**Bare frame for a 2-inch ducted FPV quadcopter**

**Who and why**
- Hobby pilots who build small camera drones to fly indoors and close to people.
- They bring their own motors, boards, camera and battery. They need a frame that carries these and keeps the blade tips off walls and hands.

**What it must fit**
- 98 mm between diagonally opposite rotor axes
- Propellers 50.8 mm across
- Motors of size 1104 to 1106: about 14 mm across, four M2 threads on a 9 mm circle, blades 13 to 17 mm above the base
- Board stack up to 26 mm square and 18 mm high, on M2 patterns of 20 x 20 or 16 x 16 mm
- Camera 14 or 19 mm wide, up to 19 mm high and 8 g, with M2 side threads; height and tilt set by hand
- Battery up to 50 g, held by the owner's 12 mm strap

**Size and mass**
- At most 135 mm long, 160 mm wide and 40 mm high
- At most 40 g; the complete craft weighs up to 130 g

**Loads**
- 1 N of pull from each rotor, without flexing that upsets the flight controller
- A 10 g landing on any one corner: 13 N
- A 13 N bump anywhere on a duct's rim, without touching the blades

**Use and service**
- Leaves the shop in one piece; the owner fits motors without removing anything
- A broken duct can be replaced on its own

**Volume and maker**
- 2,000 a year
- Small hobby-products workshop with hand assembly. It stocks no carbon-fibre sheet and cannot 3D-print soft plastics.

# The design

**What a 130 g craft does to its frame**

A 130 g craft stopped at 10 g gives 0.13 × 9.81 × 10 ≈ 13 N. I put that on one corner for a landing and on one duct's rim for a bump. Flight is mild at 1 N per rotor, so strength comes from crashes and stiffness from flight. The 40 g limit means that every piece has to be thin.

**Four ducts and a camera in the same width**

A 50.8 mm propeller needs a duct about 60 mm across. A rectangle of rotors 61.3 mm long with a 98 mm diagonal is 76.5 mm wide, which leaves 16.5 mm between the front ducts. A 19 mm camera between two 1.8 mm holders needs 22.6 mm, so it could start only 13 mm ahead of the front axes, where the ducts shield less of it.

I use a trapezoid instead. The front axes are 83.6 mm apart, which leaves 23.6 mm between the ducts, and the rear axes are 69.4 mm apart. The diagonal stays at 98 mm, and the ducts on one side clear each other by 1.7 mm. A 26 mm board clears the rear lips by about 0.5 mm at its corners.

**A two-deck cage on three posts**

One moulding for the whole frame would need a tool over 120 x 140 mm, and one broken duct would scrap it. I choose a flat arm plate below, a top plate for the battery, and separate ducts.

The decks stand 22 mm apart. That clears the 18 mm stack, and a 19 mm camera with 1.5 mm above and below. Two posts flank the camera's lens. The rear ducts leave only 9.4 mm between their lips, so a single post stands at the tail. The posts are bought aluminium standoffs, 4 mm across and 22 mm long, with an M2 x 6 screw at each end.

**Arms: stiffness decides**

Both plates are flat and full of holes, so they are drilled and routed from sheet with no tooling. I choose carbon laminate at about 50 GPa and 600 MPa. The workshop stocks none, so it buys the plates cut to outline. The rear arms lie near 45° to the sheet, so its layers must run in four directions to be as stiff along them. Carbon conducts and its cut edges chafe, so they are sanded smooth where the wires and the strap pass. Aluminium of the same sections would add an estimated 9 g and break the mass limit.

The worst section of the 2.5 mm arm plate is near the rear arm's root, 6.5 mm wide and 26 mm from the rotor axis:

- Stress: 13 × 26 / (6.5 × 2.5² / 6) ≈ 50 MPa.
- Deflection, at a mean width of 5.9 mm: 13 × 26³ / (3 × 50,000 × 7.7) ≈ 0.2 mm.

A 2 mm sheet would raise these to 78 MPa and 0.4 mm.

Landing is therefore covered, and flight decides the material. With about 10 g at its end, an arm of 13 / 0.2 = 65 N/mm rings at √(65,000 / 0.01) / 2π ≈ 400 Hz. In phenolic laminate, at about 8 GPa, it would ring near 160 Hz, which is too close to the motions that the flight controller corrects.

**A duct that is mostly air**

A plain 1 mm tube, 22 mm high, would weigh π × 56.4 × 22 × 0.0012 ≈ 4.7 g before it had a hub. Only the height that the blades sweep needs a closed wall. The duct is therefore a 7.5 mm band on three sloping spokes, with a bore of 55.4 mm where the band starts. That leaves 2.3 mm to the blade tips.

The bump decides the spokes. Each has a slot 4.6 mm wide between two ribs, which are about 1.5 mm wide and as deep as the 2.5 mm hub. I estimate that 13 N on the lip moves the band inward by up to 2.2 mm. The 0.1 mm left is no more than the motor screws' play in the hub's 2.2 mm holes, so the ribs must be made stiffer and the duct then tested.

At 8,000 a year, one mould serves all four corners. Polycarbonate takes knocks without shattering. The mould opens along the rotor axis, with draft of 1 to 1.8° on the walls, and is gated at the lip. One hub hole is tapped afterwards.

**One screw that holds a seat until the motor comes**

Foot, arm plate, duct hub and motor form one stack. If the motor's screws alone clamped it, the feet and ducts would fall off in the box. A nut would stand where the motor sits.

Instead, one M2 x 6 button head screw goes through foot and plate into the tapped hole of the hub. It sinks 0.2 mm into the soft foot and ends 0.4 mm below the motor's face. The owner leaves it in and drives M2 x 8 screws through the other three holes. On the foot's full 1.6 mm base, these would enter the motor by 8 − 1.6 − 2.5 − 2.5 = 1.4 mm, which is short. A motor must not tear loose near people, so the foot's recesses for these three heads go 0.6 mm deeper, which gives 8 − 1 − 2.5 − 2.5 = 2 mm, one full diameter. The 1 mm of TPU left under the heads has to be tested: it must still lock the screws, not creep until they are slack, and not give so far that their tips reach the motor's windings.

Foot and duct each have a 4.9 mm pilot in the plate's 5 mm hole, so the screw only has to clock and hold them.

**Soft feet**

The feet are 5 mm high. In the deeper recesses, a 2 mm screw head stays 5 − 1 − 2 = 2 mm off the ground. TPU cushions the landing, and its 1.8 mm holes grip the screws against turning. The workshop cannot print it, so the feet are moulded.

**Two camera widths from one clip**

Fixed side plates would need a set for each width. A TPU collar gripping each front post slides and turns by hand, and carries a flat ear for the camera's pivot screw. With the ears parallel, 19.6 mm lies between them, for a 19 mm camera. For a 14 mm one the collars turn in by 33° and the soft ears bend back flat against its sides.

The clip has 17.4 mm of travel between the decks. Friction is all that holds it, an estimated few newtons against 0.4 N from half a camera at 10 g. It has to be measured once the stretched TPU has relaxed.

**Battery and wires**

The battery lies on two rubber strips, 1 mm thick, on the top plate, with its strap through two side slots. A rim of only 0.9 to 1 mm outside each slot could chip if a wide battery pulled the strap outward. The battery could then drop on someone, so the rim is 3 mm wide, which makes it about (3 / 0.95)² ≈ 10 times as strong against that pull.

Each motor's three wires pass through the slot of the inner spoke and along the arm. The battery lead leaves at the tail and is tied to the rear post.

**Assembly and repair**

1. Screw the three standoffs to the arm plate at 0.2 N·m with thread lock.
2. Push on the clips. Their collars are closed, so this comes before the top plate, and a torn clip later means removing that plate.
3. Screw on the top plate.
4. At each seat, fit foot, duct and hub screw, with the foot's one shallow recess under that screw's head. This screw goes in dry, because thread lock cracks polycarbonate, and only half a turn past seating, as only about 2 mm of plastic thread holds it.
5. Stick on the strips.

A duct comes off with its own four screws while the cage stays closed. The motor's wires run through its closed slot, so they must be unsoldered or unplugged.

**Check against the brief**

The model that follows still has short camera ears and too soft duct ribs, which hold up its release.

- Rotor diagonal 98 mm: met.
- Propeller: met, with 2.3 mm at the tips. The band covers 12 to 19.5 mm above the motor's base, and the blades turn at 13 to 17 mm.
- Motor and board patterns, stack room: met, with 2 mm of thread in the motor. The TPU under these screws' heads is to be tested.
- Camera widths and height: met for 14 mm, missed for 19 mm. A body that wide fits only if it ends less than 4 mm ahead of its pivot, where it meets the clips' collars; only the lens passes between them. For other bodies the ears must be longer, by a length to be worked out from the cameras, with the pivot screws still clear of the ducts and the posts out of the picture. Tilt range: to be tested with each camera.
- Battery and strap: the 12 mm strap fits the slots, which are about 16 mm long; the 3 mm rims are to be tested with it pulled tight round a wide battery. At 10 g the top plate sags about 0.3 mm towards the stack.
- Size: met, 121 x 144 x 33 mm of the 135 x 160 x 40 mm allowed.
- Mass under 40 g: met. My sum of the pieces is about 35 g, to be weighed.
- Landing, 13 N: met for the arms at about 50 MPa, as even three times that at the edge of a hole is far below 600 MPa; the feet are to be tested.
- Bump, 13 N: not met yet, as 2.2 mm of give and 0.1 mm of play use up the 2.3 mm at the tips. To be tested with stiffer ribs. A harder crash will reach the blades.
- Stiffness in flight: not shown yet. 1 N bends an arm by only 1 / 65 ≈ 0.015 mm, but the estimate of 400 Hz takes its root as rigid, and small rotors can turn at that rate, 24,000 rpm. The vibration at the flight controller has to be measured over the whole throttle range, and the arms changed if it is upset.
- Ships in one piece, motors fit directly: met.
- Duct replaced on its own: met, with the wires disconnected.
- 2,000 a year: suits routed plates and small moulds.

design.py (build123d, millimetres) builds the pieces and their assembly, and ends with product, the parts list, where each made piece names the folder of its shop programs. Its other words: bodies: what moves as one, the first standing still; joins: how the copies of a body hold; joints: a tree, each at 0 in the pose drawn; after: joints that move first; holds_by: the pair that keeps a setting, or hand, or load; stops: copies that meet at the end of a range; order: each copy with the way it comes from, and how far; show: about six seconds of the product at work; limbs: a latch, tab or flap that bends as part of its piece; carries: the load of its use; yearly: how many are made in a year; spec: the ratings, loads, sizes and flows of such a product; turn: leaves its place by turning.

FILE: design.py
"""2-inch ducted FPV quadcopter frame, 98 mm: a bare kit, lying on its back with the nose toward -X."""

from math import asin, degrees, isclose, radians, sin, sqrt, tan

from build123d import *


# M2 fasteners: ISO 4762 cap screws and button head screws
THREAD_D, THREAD_PITCH = 2, 0.4
TAP_DRILL_D = THREAD_D - THREAD_PITCH
PLATE_HOLE_D, STACK_HOLE_D = 2.2, 2.1  # the stack's holes are tighter, as they lie close in pairs
HEAD_D, HEAD_H, EDGE_BREAK = 3.8, 2, 0.2
HEAD_FLUTES, HEAD_FLUTE_H, HEAD_FLUTE_R = 24, 1.3, 0.12
KEY_AF, KEY_DEPTH = 1.5, 1.1
BUTTON_D, BUTTON_H, BUTTON_RIM, BUTTON_KEY_AF, BUTTON_KEY_DEPTH = 3.5, 1.3, 0.3, 1.3, 0.8
FRAME_SCREW_L, HUB_SCREW_L = 6, 6

# Layout; the +Y side is given, the other is its mirror
FRONT_ROTOR, FRONT_SEAT_ANGLE = (-26.9, 41.8), 99
REAR_ROTOR, REAR_SEAT_ANGLE = (34.4, 34.7), 51
FRONT_POST, REAR_POST = (-44.6, 10.7), (38.5, 0)
STACK_PITCHES = (20, 16)  # the 20 x 20 and 16 x 16 M2 patterns of flight controllers
MOTOR_PCD, SHAFT_HOLE_D = 9, 5  # the 4 x M2 base of 1104 to 1106 motors
PILOT_H, PILOT_PLAY, PILOT_LEAD_IN = 1, 0.1, 0.3  # duct and foot are centred in the pad's shaft hole, one from each side
SEATS = [(x, side * y, side * angle) for (x, y), angle in ((FRONT_ROTOR, FRONT_SEAT_ANGLE), (REAR_ROTOR, REAR_SEAT_ANGLE)) for side in (1, -1)]
POSTS = [(FRONT_POST[0], side * FRONT_POST[1]) for side in (1, -1)] + [REAR_POST]

# Both plates; an outline is a list of corners (x, y, radius)
# The sections are sized for carbon (50 GPa, 600 MPa) with layers in four directions; the plates are bought cut to outline.
PLATE_MATERIAL = "carbon fibre laminate"
NOSE_FORK = [(-37, 0, 2), (-38.6, 5.2, 1), (-47.7, 8.2, 1), (-47.7, 12.3, 1), (-42, 15.3, 1.5)]

# Arm plate
ARM_PLATE_T = 2.5
FRONT_ARM = [(-33.5, 12, 20), (-24, 11.4, 4), (-28.9, 38, 0), (-23.7, 39, 0), (-17.8, 14.4, 5)]
WAIST = [(-8.6, 14.2, 5), (-5, 10.8, 4), (5.2, 10.8, 5), (8.3, 13.7, 5)]
REAR_ARM = [(14.6, 14.4, 6), (29.3, 32.4, 0), (33.4, 29, 0), (15, 3.9, 3.8)]
TONGUE = [(35.5, 3.1, 8), (39.4, 3.5, 1.5), (41.6, 1.3, 1.5)]
PAD_LOBE_R, PAD_WAIST_R, PAD_NECK_R = 3.2, 2.5, 2
SLOT_MID_R, SLOT_END_R, SLOT_END_X, SLOT_BLEND_R = 4.7, 3.1, 10.9, 8
KEYHOLE_X, KEYHOLE_R = -26.6, 4.7
KEYHOLE_WINGS = [(-33, 0, 2), (-34.8, 5.4, 1), (-30.3, 4.9, 1), (-29, 2, 0)]

# Top plate
TOP_PLATE_T = 1.5
TOP_SIDE = [(-33, 10.2, 2), (-17.6, 10.2, 2), (-11, 15.1, 2), (12.1, 12.9, 1.5), (14.6, 4, 2), (39.7, 2.9, 1.5), (41.6, 1.1, 1.5)]
FRONT_WINDOW = [(-14.1, 1.3, 1), (-11.8, 4.3, 1), (-3.9, 3.7, 0.5), (-6.1, 0, 0.5)]
REAR_WINDOW = [(-3.5, 0, 0.5), (-1, 3.5, 0.5), (6.3, 3, 0.5), (7.8, 0, 0.5)]
STRAP_SLOT = [(-10.4, 9.5, 0.5), (6.2, 8.8, 0.5), (7.2, 10.3, 0.5), (-8.8, 11.8, 0.5)]
VENT_AT, VENT_PITCH, VENT_COUNT = (-25.9, 5.3), 4.1, 3
VENT_L, VENT_W, VENT_ANGLE = 5, 1.5, -54

# Standoff, bought: round, knurled, M2 female at both ends
POST_D, POST_L, POST_CHAMFER = 4, 22, 0.3
KNURL_AROUND, KNURL_ROWS, KNURL_PITCH = 12, 20, 1
KNURL_L, KNURL_W, KNURL_DEPTH = 1.6, 0.8, 0.15
POST_THREAD_L, POST_DRILL_L, POST_MOUTH_D, DRILL_POINT = 6, 8, 2.2, 118
DRILL_POINT_L = TAP_DRILL_D / 2 / tan(radians(DRILL_POINT / 2))

# Duct, for 50.8 mm propellers; depths are counted from the face that lies on the arm
DUCT_MATERIAL = "PC"
DUCT_H, DUCT_WALL = 22, 1
DUCT_DRAFT, BORE_DRAFT = 1.8, 1.5  # outside and inside
HUB_R, HUB_BLEND_R, HUB_HOLE_D = 7.5, 1.5, 2.2
HUB_T, WEB_ROOT_T, WEB_END_T = 2.5, 2.1, 1.5
SHAFT_RECESS_DEPTH, PILOT_BORE_D = 1.5, 3.5  # room for the end of the motor's shaft and its clip
MARK_D, MARK_PCD, MARK_DEPTH = 2.8, 9.5, 0.1  # ejector marks
GATE_PAD_D, GATE_PAD_R = 1.8, 28.9  # a round pad in the mouth, in line with the spoke that lies along the arm
SPOKES, SPOKE_W, SPOKE_DRAFT = 3, 9.1, 1
KNEE_R, KNEE_BLEND_R = 10.5, 6
RING_R, RING_DEPTH, RING_EDGE_R = 28.5, 7.2, 0.8
FLARE_DEPTH, LIP_R, LIP_H, MOUTH_R = 19.6, 30, 1.1, 1.8
SPOKE_SLOT_FROM, SPOKE_SLOT_TO, SPOKE_SLOT_W = 7.8, 22.2, 4.6
SHOULDER_DEPTH, SHOULDER_W, SHOULDER_ROOT_R = 10.6, 21, 0.8
BAND_DEPTH, SHOULDER_FOOT_W, SHOULDER_R = 14.5, 24, 2
CHANNEL_W, CHANNEL_END_R, RIB_ROOT_R = 6.8, 0.5, 0.3
TAB_T = 1.2  # the wall between and beside two gussets
GUSSET_R, GUSSET_DEPTH = 21, 11.5

# Foot
FOOT_MATERIAL = "TPU"  # 95 Shore A, to cushion a landing; the shop prints no TPU, so it is moulded, steps and all
FOOT_LOBE_R, FOOT_WAIST_R, FOOT_BASE_T = 2.9, 2.5, 1.6
FOOT_H, CONE_R, CONE_TOP_R, CONE_STEPS = 5, 4.9, 1.5, 10
FOOT_HOLE_D, FOOT_RECESS_D = 1.8, 4.3  # the soft holes grip the screws and lock them, like the insert of a nut
FOOT_MOTOR_T = 1  # left under the heads of the motor's three screws, which so enter the motor by 2 mm

# Seat: one screw clocks foot and duct on their pilots and holds them until the motor is on; it ends below the motor's face.
# The motor stands flat on the hub, and its own M2 x 8 screws in the three open holes clamp the seat for flight.
HUB_SCREW_ANGLE = 135  # from the arm's direction; this hole of the hub is tapped M2
FOOT_SQUEEZE = 0.2  # the screw's head sinks so far into the foot, which stays sprung against it

# Camera clip. The straight ears stand 19.6 mm apart for a 19 mm camera, but are still too short for many bodies of that width. For a 14 mm one the collars are turned inward,
# and the soft ears bend back at their roots until they lie flat on its sides, with both holes on one axis.
CLIP_MATERIAL = "TPU"  # 95 Shore A, as the collar must stretch to grip; the shop prints no TPU, so it is moulded
CLIP_H, COLLAR_D = 4.6, 7.2
CLIP_GRIP, CLIP_LEAD_IN = 0.2, 0.3  # the bore is so much smaller than the standoff, and chamfered
EAR_L, EAR_T, EAR_ROOT_R, EAR_CORNER = 10.8, 1.8, 2, 0.8
PIVOT_X, PIVOT_D = 7.6, 2.1
EAR_BEND_X, NARROW_CAMERA_W = 5.2, 14
NARROW_TOE_IN = degrees(asin((FRONT_POST[1] - (NARROW_CAMERA_W + EAR_T) / 2) / EAR_BEND_X))
CLIP_LIFT, CLIP_TOE_IN = 7.5, 3
CLIP_RAISED = 6  # slid so far, the ear passes over the front duct's band and turns all round

# Battery strip
STRIP_MATERIAL = "rubber EPDM"
STRIP_L, STRIP_W, STRIP_T = 35, 3.5, 1
STRIP_AT, STRIP_ANGLE = (-4.5, 7.1), -2

# Levels above the floor
TOP_PLATE_Z = HEAD_H
POST_Z = TOP_PLATE_Z + TOP_PLATE_T
ARM_PLATE_Z = POST_Z + POST_L
FOOT_Z = ARM_PLATE_Z + ARM_PLATE_T
HUB_SCREW_Z = FOOT_Z + FOOT_BASE_T - FOOT_SQUEEZE
CLIP_Z = POST_Z + CLIP_LIFT

ON_BASE = (Align.CENTER, Align.CENTER, Align.MIN)


def both_sides(half):
    """The corners of an outline that is symmetric about X."""
    return half + [(x, -y, r) for x, y, r in reversed(half) if y]


def outline(corners):
    """A polygon whose corners are rounded, each with its own radius."""
    with BuildSketch(mode=Mode.PRIVATE) as sketch:
        with BuildLine():
            Polyline([(x, y) for x, y, _ in corners], close=True)
        make_face()
        for x, y, radius in corners:
            if radius:
                fillet(sketch.vertices().sort_by_distance((x, y, 0))[0], radius)
    return sketch.sketch


def lobed(circles, waist_r):
    """An outline that runs anticlockwise round circles (x, y, radius), with a hollow arc from each to the next."""
    waists = []
    for (xa, ya, ra), (xb, yb, rb) in zip(circles, circles[1:] + circles[:1]):
        a, b = Vector(xa, ya), Vector(xb, yb)
        span, way = (b - a).length, (b - a).normalized()
        along = ((ra + waist_r) ** 2 - (rb + waist_r) ** 2 + span**2) / (2 * span)
        centre = a + way * along + Vector(way.Y, -way.X) * sqrt((ra + waist_r) ** 2 - along**2)
        waists.append((a + (centre - a).normalized() * ra, b + (centre - b).normalized() * rb))
    with BuildSketch(mode=Mode.PRIVATE) as sketch:
        with BuildLine():
            for (start, end), (following, _) in zip(waists, waists[1:] + waists[:1]):
                waist = RadiusArc(start, end, waist_r)
                TangentArc(end, following, tangent=waist % 1)
        make_face()
    return sketch.sketch


def motor_holes(first=45):
    return PolarLocations(MOTOR_PCD / 2, 4, start_angle=first)


def hub_holes():
    """The motor's holes in the duct, whose +X spoke points back along the arm; the first is the tapped one."""
    return motor_holes(HUB_SCREW_ANGLE + 180).local_locations


def clover(lobe_r, waist_r):
    """Four lobes round the motor's screws."""
    return lobed([(hole.position.X, hole.position.Y, lobe_r) for hole in motor_holes().local_locations], waist_r)


def seat(x, y, angle, z=0):
    return Location((x, y, z), (0, 0, angle))


def make_arm_plate():
    body = outline(both_sides(NOSE_FORK + FRONT_ARM + WAIST + REAR_ARM + TONGUE))
    pad = clover(PAD_LOBE_R, PAD_WAIST_R)
    slot = lobed([(-SLOT_END_X, 0, SLOT_END_R), (0, 0, SLOT_MID_R), (SLOT_END_X, 0, SLOT_END_R), (0, 0, SLOT_MID_R)], SLOT_BLEND_R)
    wings = outline(both_sides(KEYHOLE_WINGS))
    seats = [seat(*place) for place in SEATS]
    with BuildPart() as plate:
        with BuildSketch() as plan:
            add(body)
            with Locations(seats):
                add(pad)
            # the two corners where each arm meets its pad
            necks = [(place * Pos(-MOTOR_PCD / 2 - PAD_NECK_R, side * PAD_LOBE_R)).position for place in seats for side in (1, -1)]
            fillet([plan.vertices().sort_by_distance(neck)[0] for neck in necks], PAD_NECK_R)
        extrude(amount=ARM_PLATE_T)
        # windows
        with BuildSketch():
            add(slot)
            add(wings)
            with Locations((KEYHOLE_X, 0)):
                Circle(KEYHOLE_R)
        extrude(amount=ARM_PLATE_T, mode=Mode.SUBTRACT)
        # motor, stack and standoff holes
        with Locations(seats):
            Hole(SHAFT_HOLE_D / 2)
            with motor_holes():
                Hole(PLATE_HOLE_D / 2)
        for pitch in STACK_PITCHES:
            with GridLocations(pitch, pitch, 2, 2):
                Hole(STACK_HOLE_D / 2)
        with Locations(POSTS):
            Hole(PLATE_HOLE_D / 2)
    return plate.part


def make_top_plate():
    body = outline(both_sides(NOSE_FORK + TOP_SIDE))
    windows = [outline(both_sides(half)) for half in (FRONT_WINDOW, REAR_WINDOW)]
    strap_slot = outline(STRAP_SLOT)
    with BuildPart() as plate:
        extrude(body, amount=TOP_PLATE_T, dir=(0, 0, 1))
        for window in windows:
            extrude(window, amount=TOP_PLATE_T, dir=(0, 0, 1), mode=Mode.SUBTRACT)
        # strap slot and vents, on both sides
        with BuildSketch():
            add(strap_slot)
            with Locations(VENT_AT):
                with GridLocations(VENT_PITCH, 0, VENT_COUNT, 1):
                    SlotOverall(VENT_L, VENT_W, rotation=VENT_ANGLE)
            mirror(about=Plane.XZ)
        extrude(amount=TOP_PLATE_T, dir=(0, 0, 1), mode=Mode.SUBTRACT)
        with Locations(POSTS):
            Hole(PLATE_HOLE_D / 2)
    return plate.part


def make_standoff():
    with BuildPart() as diamond:
        with BuildSketch(Plane.YZ):
            Polygon((KNURL_W / 2, 0), (0, KNURL_L / 2), (-KNURL_W / 2, 0), (0, -KNURL_L / 2), align=None)
        extrude(amount=KNURL_DEPTH, both=True)
    with BuildPart() as post:
        Cylinder(POST_D / 2, POST_L, align=ON_BASE)
        chamfer(post.edges().filter_by(GeomType.CIRCLE), POST_CHAMFER)
        # a blind M2 thread in each end
        with BuildSketch(Plane.XZ):
            Polygon((0, 0), (POST_MOUTH_D / 2, 0), (THREAD_D / 2, (POST_MOUTH_D - THREAD_D) / 2), (THREAD_D / 2, POST_THREAD_L),
                    (TAP_DRILL_D / 2, POST_THREAD_L), (TAP_DRILL_D / 2, POST_DRILL_L), (0, POST_DRILL_L + DRILL_POINT_L), align=None)
        bore = revolve(axis=Axis.Z, mode=Mode.SUBTRACT)
        mirror(bore, about=Plane.XY.offset(POST_L / 2), mode=Mode.SUBTRACT)
        # diamond knurl, in staggered rows
        rows = [Location((0, 0, POST_L / 2 + (row - (KNURL_ROWS - 1) / 2) * KNURL_PITCH), (0, 0, row * 180 / KNURL_AROUND)) for row in range(KNURL_ROWS)]
        with Locations(rows):
            with PolarLocations(POST_D / 2, KNURL_AROUND):
                add(diamond.part, mode=Mode.SUBTRACT)
    return post.part


SPOKE_SLOPE = RING_DEPTH / (RING_R - KNEE_R)
SEAM = Plane.XZ.rotated((0, 0, 180))  # the duct's sections are drawn between two spokes


def ring_radius(depth):
    """The outside of the duct's wall, above the flare."""
    return RING_R + (depth - RING_DEPTH) * tan(radians(DUCT_DRAFT))


def bore_radius(depth):
    """The inside of that wall, which leaves 2.3 mm to the tips of the blades."""
    return RING_R - DUCT_WALL + (depth - RING_DEPTH) * tan(radians(BORE_DRAFT))


def spoke_point(r, under):
    """The point (r, z) that lies so far under the sloping back of a spoke."""
    return r, -(r - KNEE_R) * SPOKE_SLOPE - under * sqrt(1 + SPOKE_SLOPE**2)


def knee_point(under):
    """Where that sloping line meets the level one."""
    return KNEE_R - under * (sqrt(1 + SPOKE_SLOPE**2) - 1) / SPOKE_SLOPE, -under


def duct_inside():
    """The inner face of the duct's cup, from the axis over the ribs' edges and the gussets to the lip."""
    throat_depth = DUCT_H - MOUTH_R * (1 - sin(radians(BORE_DRAFT)))
    gusset_foot, throat = ((bore_radius(depth), -depth) for depth in (GUSSET_DEPTH, throat_depth))
    with BuildLine(mode=Mode.PRIVATE) as inside:
        FilletPolyline((0, -HUB_T), knee_point(HUB_T), spoke_point(GUSSET_R, HUB_T), gusset_foot, radius=KNEE_BLEND_R - HUB_T)
        wall = Line(gusset_foot, throat)
        JernArc(throat, wall % 1, MOUTH_R, 90 - BORE_DRAFT)
    return inside.line


def duct_channels():
    """The hollows under the spokes, which leave a rib along each edge."""
    hub_r = HUB_R - CHANNEL_END_R
    section = outline([(hub_r, -BAND_DEPTH, 0), (hub_r, -WEB_ROOT_T, CHANNEL_END_R), (*knee_point(WEB_ROOT_T), KNEE_BLEND_R),
                       (*spoke_point(RING_R - TAB_T, WEB_END_T), CHANNEL_END_R), (ring_radius(BAND_DEPTH) - TAB_T, -BAND_DEPTH, 0)])
    with BuildPart() as channels:
        with BuildSketch(Plane.XY.offset(-FLARE_DEPTH)):
            with PolarLocations(0, SPOKES):
                with Locations((CHANNEL_W / 2, 0)):
                    Rectangle(LIP_R, CHANNEL_W, align=(Align.MIN, Align.CENTER))
        extrude(amount=FLARE_DEPTH, taper=SPOKE_DRAFT)
        revolve(SEAM * section, axis=Axis.Z, mode=Mode.INTERSECT)
        sides = [face for face in channels.faces().filter_by(GeomType.PLANE) if abs(face.normal_at().Z) < 0.5]
        floor = channels.edges().group_by(Axis.Z)[0]
        fillet([edge for face in sides for edge in face.edges() if edge not in floor], RIB_ROOT_R)
    return channels.part


def duct_spokes():
    """What stays of the duct's cup: the hub, the spokes with their shoulders, and the band."""
    foot_y = SHOULDER_FOOT_W / 2
    half = [(SHOULDER_W / 2, -SHOULDER_DEPTH, SHOULDER_R), (foot_y, -BAND_DEPTH, SHOULDER_R),
            (foot_y + SHOULDER_R, -BAND_DEPTH, 0), (foot_y + SHOULDER_R, -FLARE_DEPTH, 0)]
    front = outline(half + [(-y, z, r) for y, z, r in reversed(half)])
    with BuildPart() as shoulder:
        extrude(Plane.YZ.offset(GUSSET_R) * front, amount=LIP_R - GUSSET_R, dir=(1, 0, 0))
    with BuildPart() as star:
        with BuildSketch(Plane.XY.offset(-FLARE_DEPTH)) as plan:
            draft = FLARE_DEPTH * tan(radians(SPOKE_DRAFT))
            Circle(HUB_R + draft)
            with PolarLocations(0, SPOKES):
                Rectangle(LIP_R + DUCT_WALL, SPOKE_W + 2 * draft, align=(Align.MIN, Align.CENTER))
            fillet(plan.vertices().sort_by_distance((0, 0, 0))[: 2 * SPOKES], HUB_BLEND_R)
        extrude(amount=DUCT_H, taper=SPOKE_DRAFT)
    with BuildPart() as kept:
        add(star.part)
        with PolarLocations(0, SPOKES):
            add(shoulder.part)
        on_shoulders = kept.edges().filter_by(lambda edge: isclose(edge.center().Z, -SHOULDER_DEPTH, abs_tol=0.01))
        fillet([edge for edge in on_shoulders if edge.is_interior], SHOULDER_ROOT_R)
        # the gussets run on past the shoulders, which are only a wall thick
        with BuildSketch(Plane.XY.offset(-BAND_DEPTH)):
            Circle(RING_R - TAB_T)
        extrude(amount=BAND_DEPTH, taper=-DUCT_DRAFT, mode=Mode.SUBTRACT)
        add(star.part)
        with BuildSketch(Plane.XY.offset(-BAND_DEPTH)):
            Circle(2 * LIP_R)
        extrude(amount=-DUCT_H)
    return kept.part


def make_duct(tapped_d=THREAD_D):
    inside, spokes, channels = duct_inside(), duct_spokes(), duct_channels()
    tapped, *open_holes = hub_holes()
    with BuildPart() as duct:
        with BuildSketch(SEAM) as section:
            with BuildLine():
                add(inside)
                Polyline((0, -HUB_T), (0, 0), (KNEE_R, 0), (RING_R, -RING_DEPTH))
                wall = Line((RING_R, -RING_DEPTH), (ring_radius(FLARE_DEPTH), -FLARE_DEPTH))
                flare = TangentArc(wall @ 1, (LIP_R, LIP_H - DUCT_H), tangent=wall % 1)
                Polyline(flare @ 1, (LIP_R, -DUCT_H), inside.vertices().sort_by(Axis.Y)[0])
            make_face()
            for corner, radius in (((KNEE_R, 0), KNEE_BLEND_R), ((RING_R, -RING_DEPTH), RING_EDGE_R)):
                fillet(section.vertices().sort_by_distance(corner)[0], radius)
        revolve(axis=Axis.Z)
        add(spokes, mode=Mode.INTERSECT)
        add(channels, mode=Mode.SUBTRACT)
        with Locations((GATE_PAD_R, 0, -DUCT_H)):
            Cylinder(GATE_PAD_D / 2, LIP_H, align=ON_BASE)
        # pilot, and the recess for the motor's shaft
        with BuildSketch():
            Circle((SHAFT_HOLE_D - PILOT_PLAY) / 2)
        extrude(amount=PILOT_H)
        chamfer(duct.edges().group_by(Axis.Z)[-1], PILOT_LEAD_IN)
        with Locations(Plane.XY.offset(-HUB_T).reverse()):
            CounterBoreHole(PILOT_BORE_D / 2, SHAFT_HOLE_D / 2, SHAFT_RECESS_DEPTH)
        # spoke slots and motor holes
        with BuildSketch():
            with PolarLocations((SPOKE_SLOT_FROM + SPOKE_SLOT_TO) / 2, SPOKES):
                SlotOverall(SPOKE_SLOT_TO - SPOKE_SLOT_FROM, SPOKE_SLOT_W)
            with Locations(tapped):
                Circle(tapped_d / 2)
            with Locations(open_holes):
                Circle(HUB_HOLE_D / 2)
        extrude(amount=-SHOULDER_DEPTH, mode=Mode.SUBTRACT)
        with Locations(tapped):
            Cone(tapped_d / 2, HUB_HOLE_D / 2, (HUB_HOLE_D - tapped_d) / 2, align=(Align.CENTER, Align.CENTER, Align.MAX), mode=Mode.SUBTRACT)
        with BuildSketch(Plane.XY.offset(-HUB_T)):
            with PolarLocations(MARK_PCD / 2, 4):
                Circle(MARK_D / 2)
        extrude(amount=MARK_DEPTH, mode=Mode.SUBTRACT)
    return duct.part


def make_foot():
    base = clover(FOOT_LOBE_R, FOOT_WAIST_R)
    hub_screw_hole, *motor_screw_holes = motor_holes(HUB_SCREW_ANGLE).local_locations
    rise, tread = (FOOT_H - FOOT_BASE_T) / CONE_STEPS, (CONE_R - CONE_TOP_R) / (CONE_STEPS - 1)
    steps = [(CONE_R - step * tread, FOOT_BASE_T + (step + top) * rise) for step in range(CONE_STEPS) for top in (0, 1)]
    with BuildPart() as foot:
        extrude(base, amount=FOOT_BASE_T, dir=(0, 0, 1))
        with BuildSketch(Plane.XZ):
            Polygon((0, FOOT_BASE_T), *steps, (0, FOOT_H), align=None)
        revolve(axis=Axis.Z)
        # room for the screw heads, deeper for the motor's three
        for holes, floor in ((hub_screw_hole, FOOT_BASE_T), (motor_screw_holes, FOOT_MOTOR_T)):
            with BuildSketch(Plane.XY.offset(floor)):
                with Locations(holes):
                    Circle(FOOT_RECESS_D / 2)
            extrude(amount=FOOT_H, mode=Mode.SUBTRACT)
        with motor_holes():
            Hole(FOOT_HOLE_D / 2)
        # pilot
        with BuildSketch():
            Circle((SHAFT_HOLE_D - PILOT_PLAY) / 2)
        extrude(amount=-PILOT_H)
        chamfer(foot.edges().group_by(Axis.Z)[0], PILOT_LEAD_IN)
    return foot.part


def make_camera_clip():
    with BuildPart() as clip:
        with BuildSketch() as plan:
            Circle(COLLAR_D / 2)
            Rectangle(EAR_L, EAR_T, align=(Align.MIN, Align.CENTER))
            fillet(plan.vertices().filter_by_position(Axis.X, 0, COLLAR_D / 2), EAR_ROOT_R)
        extrude(amount=CLIP_H)
        fillet(clip.edges().filter_by(Axis.Y).group_by(Axis.X)[-1], EAR_CORNER)
        Hole((POST_D - CLIP_GRIP) / 2)
        chamfer(clip.edges(Select.LAST).filter_by(GeomType.CIRCLE), CLIP_LEAD_IN)
        # the camera's M2 pivot screw
        with Locations(Plane.XZ * Pos(PIVOT_X, CLIP_H / 2)):
            Hole(PIVOT_D / 2)
    return clip.part


def make_battery_strip():
    with BuildPart() as strip:
        with BuildSketch():
            SlotOverall(STRIP_L, STRIP_W)
        extrude(amount=STRIP_T)
    return strip.part


def make_frame_screw():
    with BuildPart() as screw:
        Cylinder(HEAD_D / 2, HEAD_H, align=ON_BASE)
        with BuildSketch():
            Circle(THREAD_D / 2)
        extrude(amount=-FRAME_SCREW_L)
        ends = screw.edges().group_by(Axis.Z)
        chamfer(ends[0] + ends[-1], EDGE_BREAK)
        with BuildSketch(Plane.XY.offset(HEAD_H)):
            RegularPolygon(KEY_AF / 2, 6, major_radius=False)
        extrude(amount=-KEY_DEPTH, mode=Mode.SUBTRACT)
        # knurled head
        with PolarLocations(HEAD_D / 2, HEAD_FLUTES, start_angle=180 / HEAD_FLUTES):
            Cylinder(HEAD_FLUTE_R, HEAD_FLUTE_H, align=ON_BASE, mode=Mode.SUBTRACT)
    return screw.part


def make_hub_screw():
    with BuildPart() as screw:
        with BuildSketch(Plane.XZ):
            with BuildLine():
                Polyline((THREAD_D / 2, BUTTON_H), (0, BUTTON_H), (0, -HUB_SCREW_L), (THREAD_D / 2 - EDGE_BREAK, -HUB_SCREW_L),
                         (THREAD_D / 2, EDGE_BREAK - HUB_SCREW_L), (THREAD_D / 2, 0), (BUTTON_D / 2, 0), (BUTTON_D / 2, BUTTON_RIM))
                RadiusArc((THREAD_D / 2, BUTTON_H), (BUTTON_D / 2, BUTTON_RIM), BUTTON_D / 2)
            make_face()
        revolve(axis=Axis.Z)
        with BuildSketch(Plane.XY.offset(BUTTON_H)):
            RegularPolygon(BUTTON_KEY_AF / 2, 6, major_radius=False)
        extrude(amount=-BUTTON_KEY_DEPTH, mode=Mode.SUBTRACT)
    return screw.part


if __name__ == "__main__":
    standoff, duct, foot, clip, strip = make_standoff(), make_duct(), make_foot(), make_camera_clip(), make_battery_strip()
    frame_screw, hub_screw = make_frame_screw(), make_hub_screw()
    assembly = Compound(children=[
        Location((0, 0, ARM_PLATE_Z)) * make_arm_plate(),  # Arm plate-1
        Location((0, 0, TOP_PLATE_Z)) * make_top_plate(),  # Top plate-1
        *[Location((x, y, POST_Z)) * standoff for x, y in POSTS],  # Standoff
        *[seat(x, y, angle + 180, ARM_PLATE_Z) * duct for x, y, angle in SEATS],  # Duct
        *[seat(x, y, angle, FOOT_Z) * foot for x, y, angle in SEATS],  # Foot
        *[seat(FRONT_POST[0], side * FRONT_POST[1], -side * CLIP_TOE_IN, CLIP_Z) * clip for side in (1, -1)],  # Camera clip
        *[seat(STRIP_AT[0], side * STRIP_AT[1], side * STRIP_ANGLE, TOP_PLATE_Z - STRIP_T) * strip for side in (1, -1)],  # Battery strip
        *[Location((x, y, FOOT_Z)) * frame_screw for x, y in POSTS],  # Frame screw
        *[Location((x, y, TOP_PLATE_Z), (180, 0, 0)) * frame_screw for x, y in POSTS],  # Frame screw
        *[seat(x, y, angle + HUB_SCREW_ANGLE, HUB_SCREW_Z) * Pos(MOTOR_PCD / 2, 0) * hub_screw for x, y, angle in SEATS],  # Hub screw
    ])


def copies(name, *numbers):
    return [f"{name}-{n}" for n in numbers]


UP, DOWN = [0, 0, 1], [0, 0, -1]
CLIP_SLIDE = [-CLIP_LIFT, POST_L - CLIP_H - CLIP_LIFT]
CLIPS = [(1, "left clip"), (2, "right clip")]
TAPPED_AT = list(hub_holes()[0].position)[:2]
LANDING_N, KNOCK_N, THRUST_N = 13, 13, 1  # a 130 g craft landing or bumping at 10 g, and the pull of one rotor


def set_clips(slide, turn_in=0, bend_back=0):
    return {"left clip.slide": slide, "right clip.slide": slide, "left clip.turn": -turn_in, "right clip.turn": turn_in,
            "left ear": bend_back, "right ear": -bend_back}


# The kit has no motor, board, battery or cable: the owner brings them, so there are no drives and no supply rails.
product = {
    "name": "2-inch ducted FPV quadcopter frame, 98 mm",
    "yearly": 2000,
    "pieces": {
        "Arm plate": {"folder": "arm_plate", "material": PLATE_MATERIAL, "finish": "#55535a plastic"},
        "Top plate": {"folder": "top_plate", "material": PLATE_MATERIAL, "finish": "#55535a plastic"},
        "Standoff": {"bought": f"knurled round standoff M2 x {POST_L}, female-female, outside {POST_D}, aluminium",
                     "material": "aluminium 6061-T6", "finish": "#ee3a3e anodised", "grams": 0.56,
                     "threads": [{"male": False, "d": THREAD_D, "pitch": THREAD_PITCH, "from": [0, 0, z], "to": [0, 0, abs(z - POST_THREAD_L)]} for z in (0, POST_L)]},
        "Duct": {"folder": "duct", "material": DUCT_MATERIAL, "finish": "#eecbe4 clear",
                 "threads": [{"male": False, "d": THREAD_D, "pitch": THREAD_PITCH, "from": [*TAPPED_AT, 0], "to": [*TAPPED_AT, -HUB_T]}]},
        "Foot": {"folder": "foot", "material": FOOT_MATERIAL, "finish": "black plastic"},
        "Camera clip": {"folder": "camera_clip", "material": CLIP_MATERIAL, "finish": "#f0232d plastic"},
        "Battery strip": {"folder": "battery_strip", "material": STRIP_MATERIAL, "finish": "black rubber"},
        "Frame screw": {"bought": f"ISO4762 M2x{FRAME_SCREW_L}", "finish": "blackened steel"},
        "Hub screw": {"bought": f"button head socket screw M2x{HUB_SCREW_L}", "material": "steel", "finish": "blackened steel", "grams": 0.18,
                      "threads": [{"male": True, "d": THREAD_D, "pitch": THREAD_PITCH, "from": [0, 0, 0], "to": [0, 0, -HUB_SCREW_L]}]},
    },
    "bodies": {"frame": ["Arm plate-1"], "left clip": ["Camera clip-1"], "right clip": ["Camera clip-2"]},
    "joins": [[strip_copy, "Top plate-1", "glue"] for strip_copy in copies("Battery strip", 1, 2)],  # self-adhesive
    "joints": [
        {"name": name, "type": "turn-slide", "on": "frame", "moves": name, "at": [*POSTS[n - 1], CLIP_Z], "axis": UP,
         "range": {"slide": CLIP_SLIDE, "turn": [-180, 180]}, "after": {f"{name}.slide": CLIP_RAISED},
         "holds_by": [f"Camera clip-{n}", f"Standoff-{n}"]}
        for n, name in CLIPS
    ],
    "limbs": [{"name": name, "of": f"Camera clip-{n}", "box": [[EAR_BEND_X, -EAR_T, -1], [EAR_L + 1, EAR_T, CLIP_H + 1]],
               "at": list((seat(*POSTS[n - 1], -side * CLIP_TOE_IN, CLIP_Z) * Pos(EAR_BEND_X, 0, CLIP_H / 2)).position),
               "axis": UP, "range": sorted([0, side * NARROW_TOE_IN]), "holds_by": "hand"}
              for n, name, side in ((1, "left ear", 1), (2, "right ear", -1))],
    "stops": [{"joint": f"{name}.slide", "at": at, "between": [f"Camera clip-{n}", plate]}
              for n, name in CLIPS for at, plate in zip(CLIP_SLIDE, ("Top plate-1", "Arm plate-1"))],
    # Frame screws take 0.2 N m and thread lock. Hub screws go in dry, as thread lock cracks polycarbonate, and half a turn past seating.
    "order": [
        {"put": ["Arm plate-1"]},
        {"put": copies("Standoff", 1, 2, 3), "from": DOWN, "travel": 10},
        {"put": copies("Frame screw", 1, 2, 3), "from": UP, "travel": 10},
        {"put": copies("Camera clip", 1, 2), "from": DOWN, "travel": 15},
        {"put": ["Top plate-1"], "from": DOWN, "travel": 10},
        {"put": copies("Frame screw", 4, 5, 6), "from": DOWN, "travel": 10},
        # seat by seat: the foot lies in its pad, one hand holds the duct under it and the other drives the screw from above
        *[step for n in range(1, len(SEATS) + 1) for step in (
            {"put": copies("Foot", n), "from": UP, "travel": 10},
            {"put": copies("Duct", n), "from": DOWN, "travel": 30},
            {"put": copies("Hub screw", n), "from": UP, "travel": 15})],
        {"put": copies("Battery strip", 1, 2), "from": DOWN, "travel": 5},
    ],
    "show": [
        {"move": set_clips(9), "seconds": 1},
        {"move": set_clips(-5), "seconds": 1.2},
        {"move": set_clips(0, NARROW_TOE_IN - CLIP_TOE_IN, NARROW_TOE_IN), "seconds": 0.8},
        {"move": set_clips(0), "seconds": 0.6},
        {"move": {"left clip.turn": CLIP_TOE_IN - 180}, "seconds": 0.7},
        {"move": {"right clip.turn": 180 - CLIP_TOE_IN}, "seconds": 0.7},
        {"move": {"right clip.turn": 0}, "seconds": 0.7},
        {"move": {"left clip.turn": 0}, "seconds": 0.7},
    ],
    "carries": [{"on": ["Arm plate-1"], "newtons": LANDING_N}],
    "spec": {
        "grams": 35,
        "size": [121, 144, 33],
        "mates": [*[["Arm plate-1", f"holes {pitch}"] for pitch in STACK_PITCHES], ["Duct-1", f"PCD {MOTOR_PCD}"]],
        "loads": [
            # a landing may come down on any one foot
            *[{"on": f"{piece}-{n}", "newtons": newtons, "way": DOWN, "at": [x, y, z]}
              for piece, newtons, z in (("Foot", LANDING_N, FOOT_Z + FOOT_H), ("Duct", THRUST_N, ARM_PLATE_Z - HUB_T))
              for n, (x, y, _) in enumerate(SEATS, 1)],
            # a knock against a wall, on the lip of a front duct: head on, and from the side
            *[{"on": "Duct-1", "newtons": KNOCK_N, "way": [-x, -y, 0],
               "at": [FRONT_ROTOR[0] + x * LIP_R, FRONT_ROTOR[1] + y * LIP_R, ARM_PLATE_Z - DUCT_H]} for x, y in ((-1, 0), (0, 1))],
        ],
    },
}
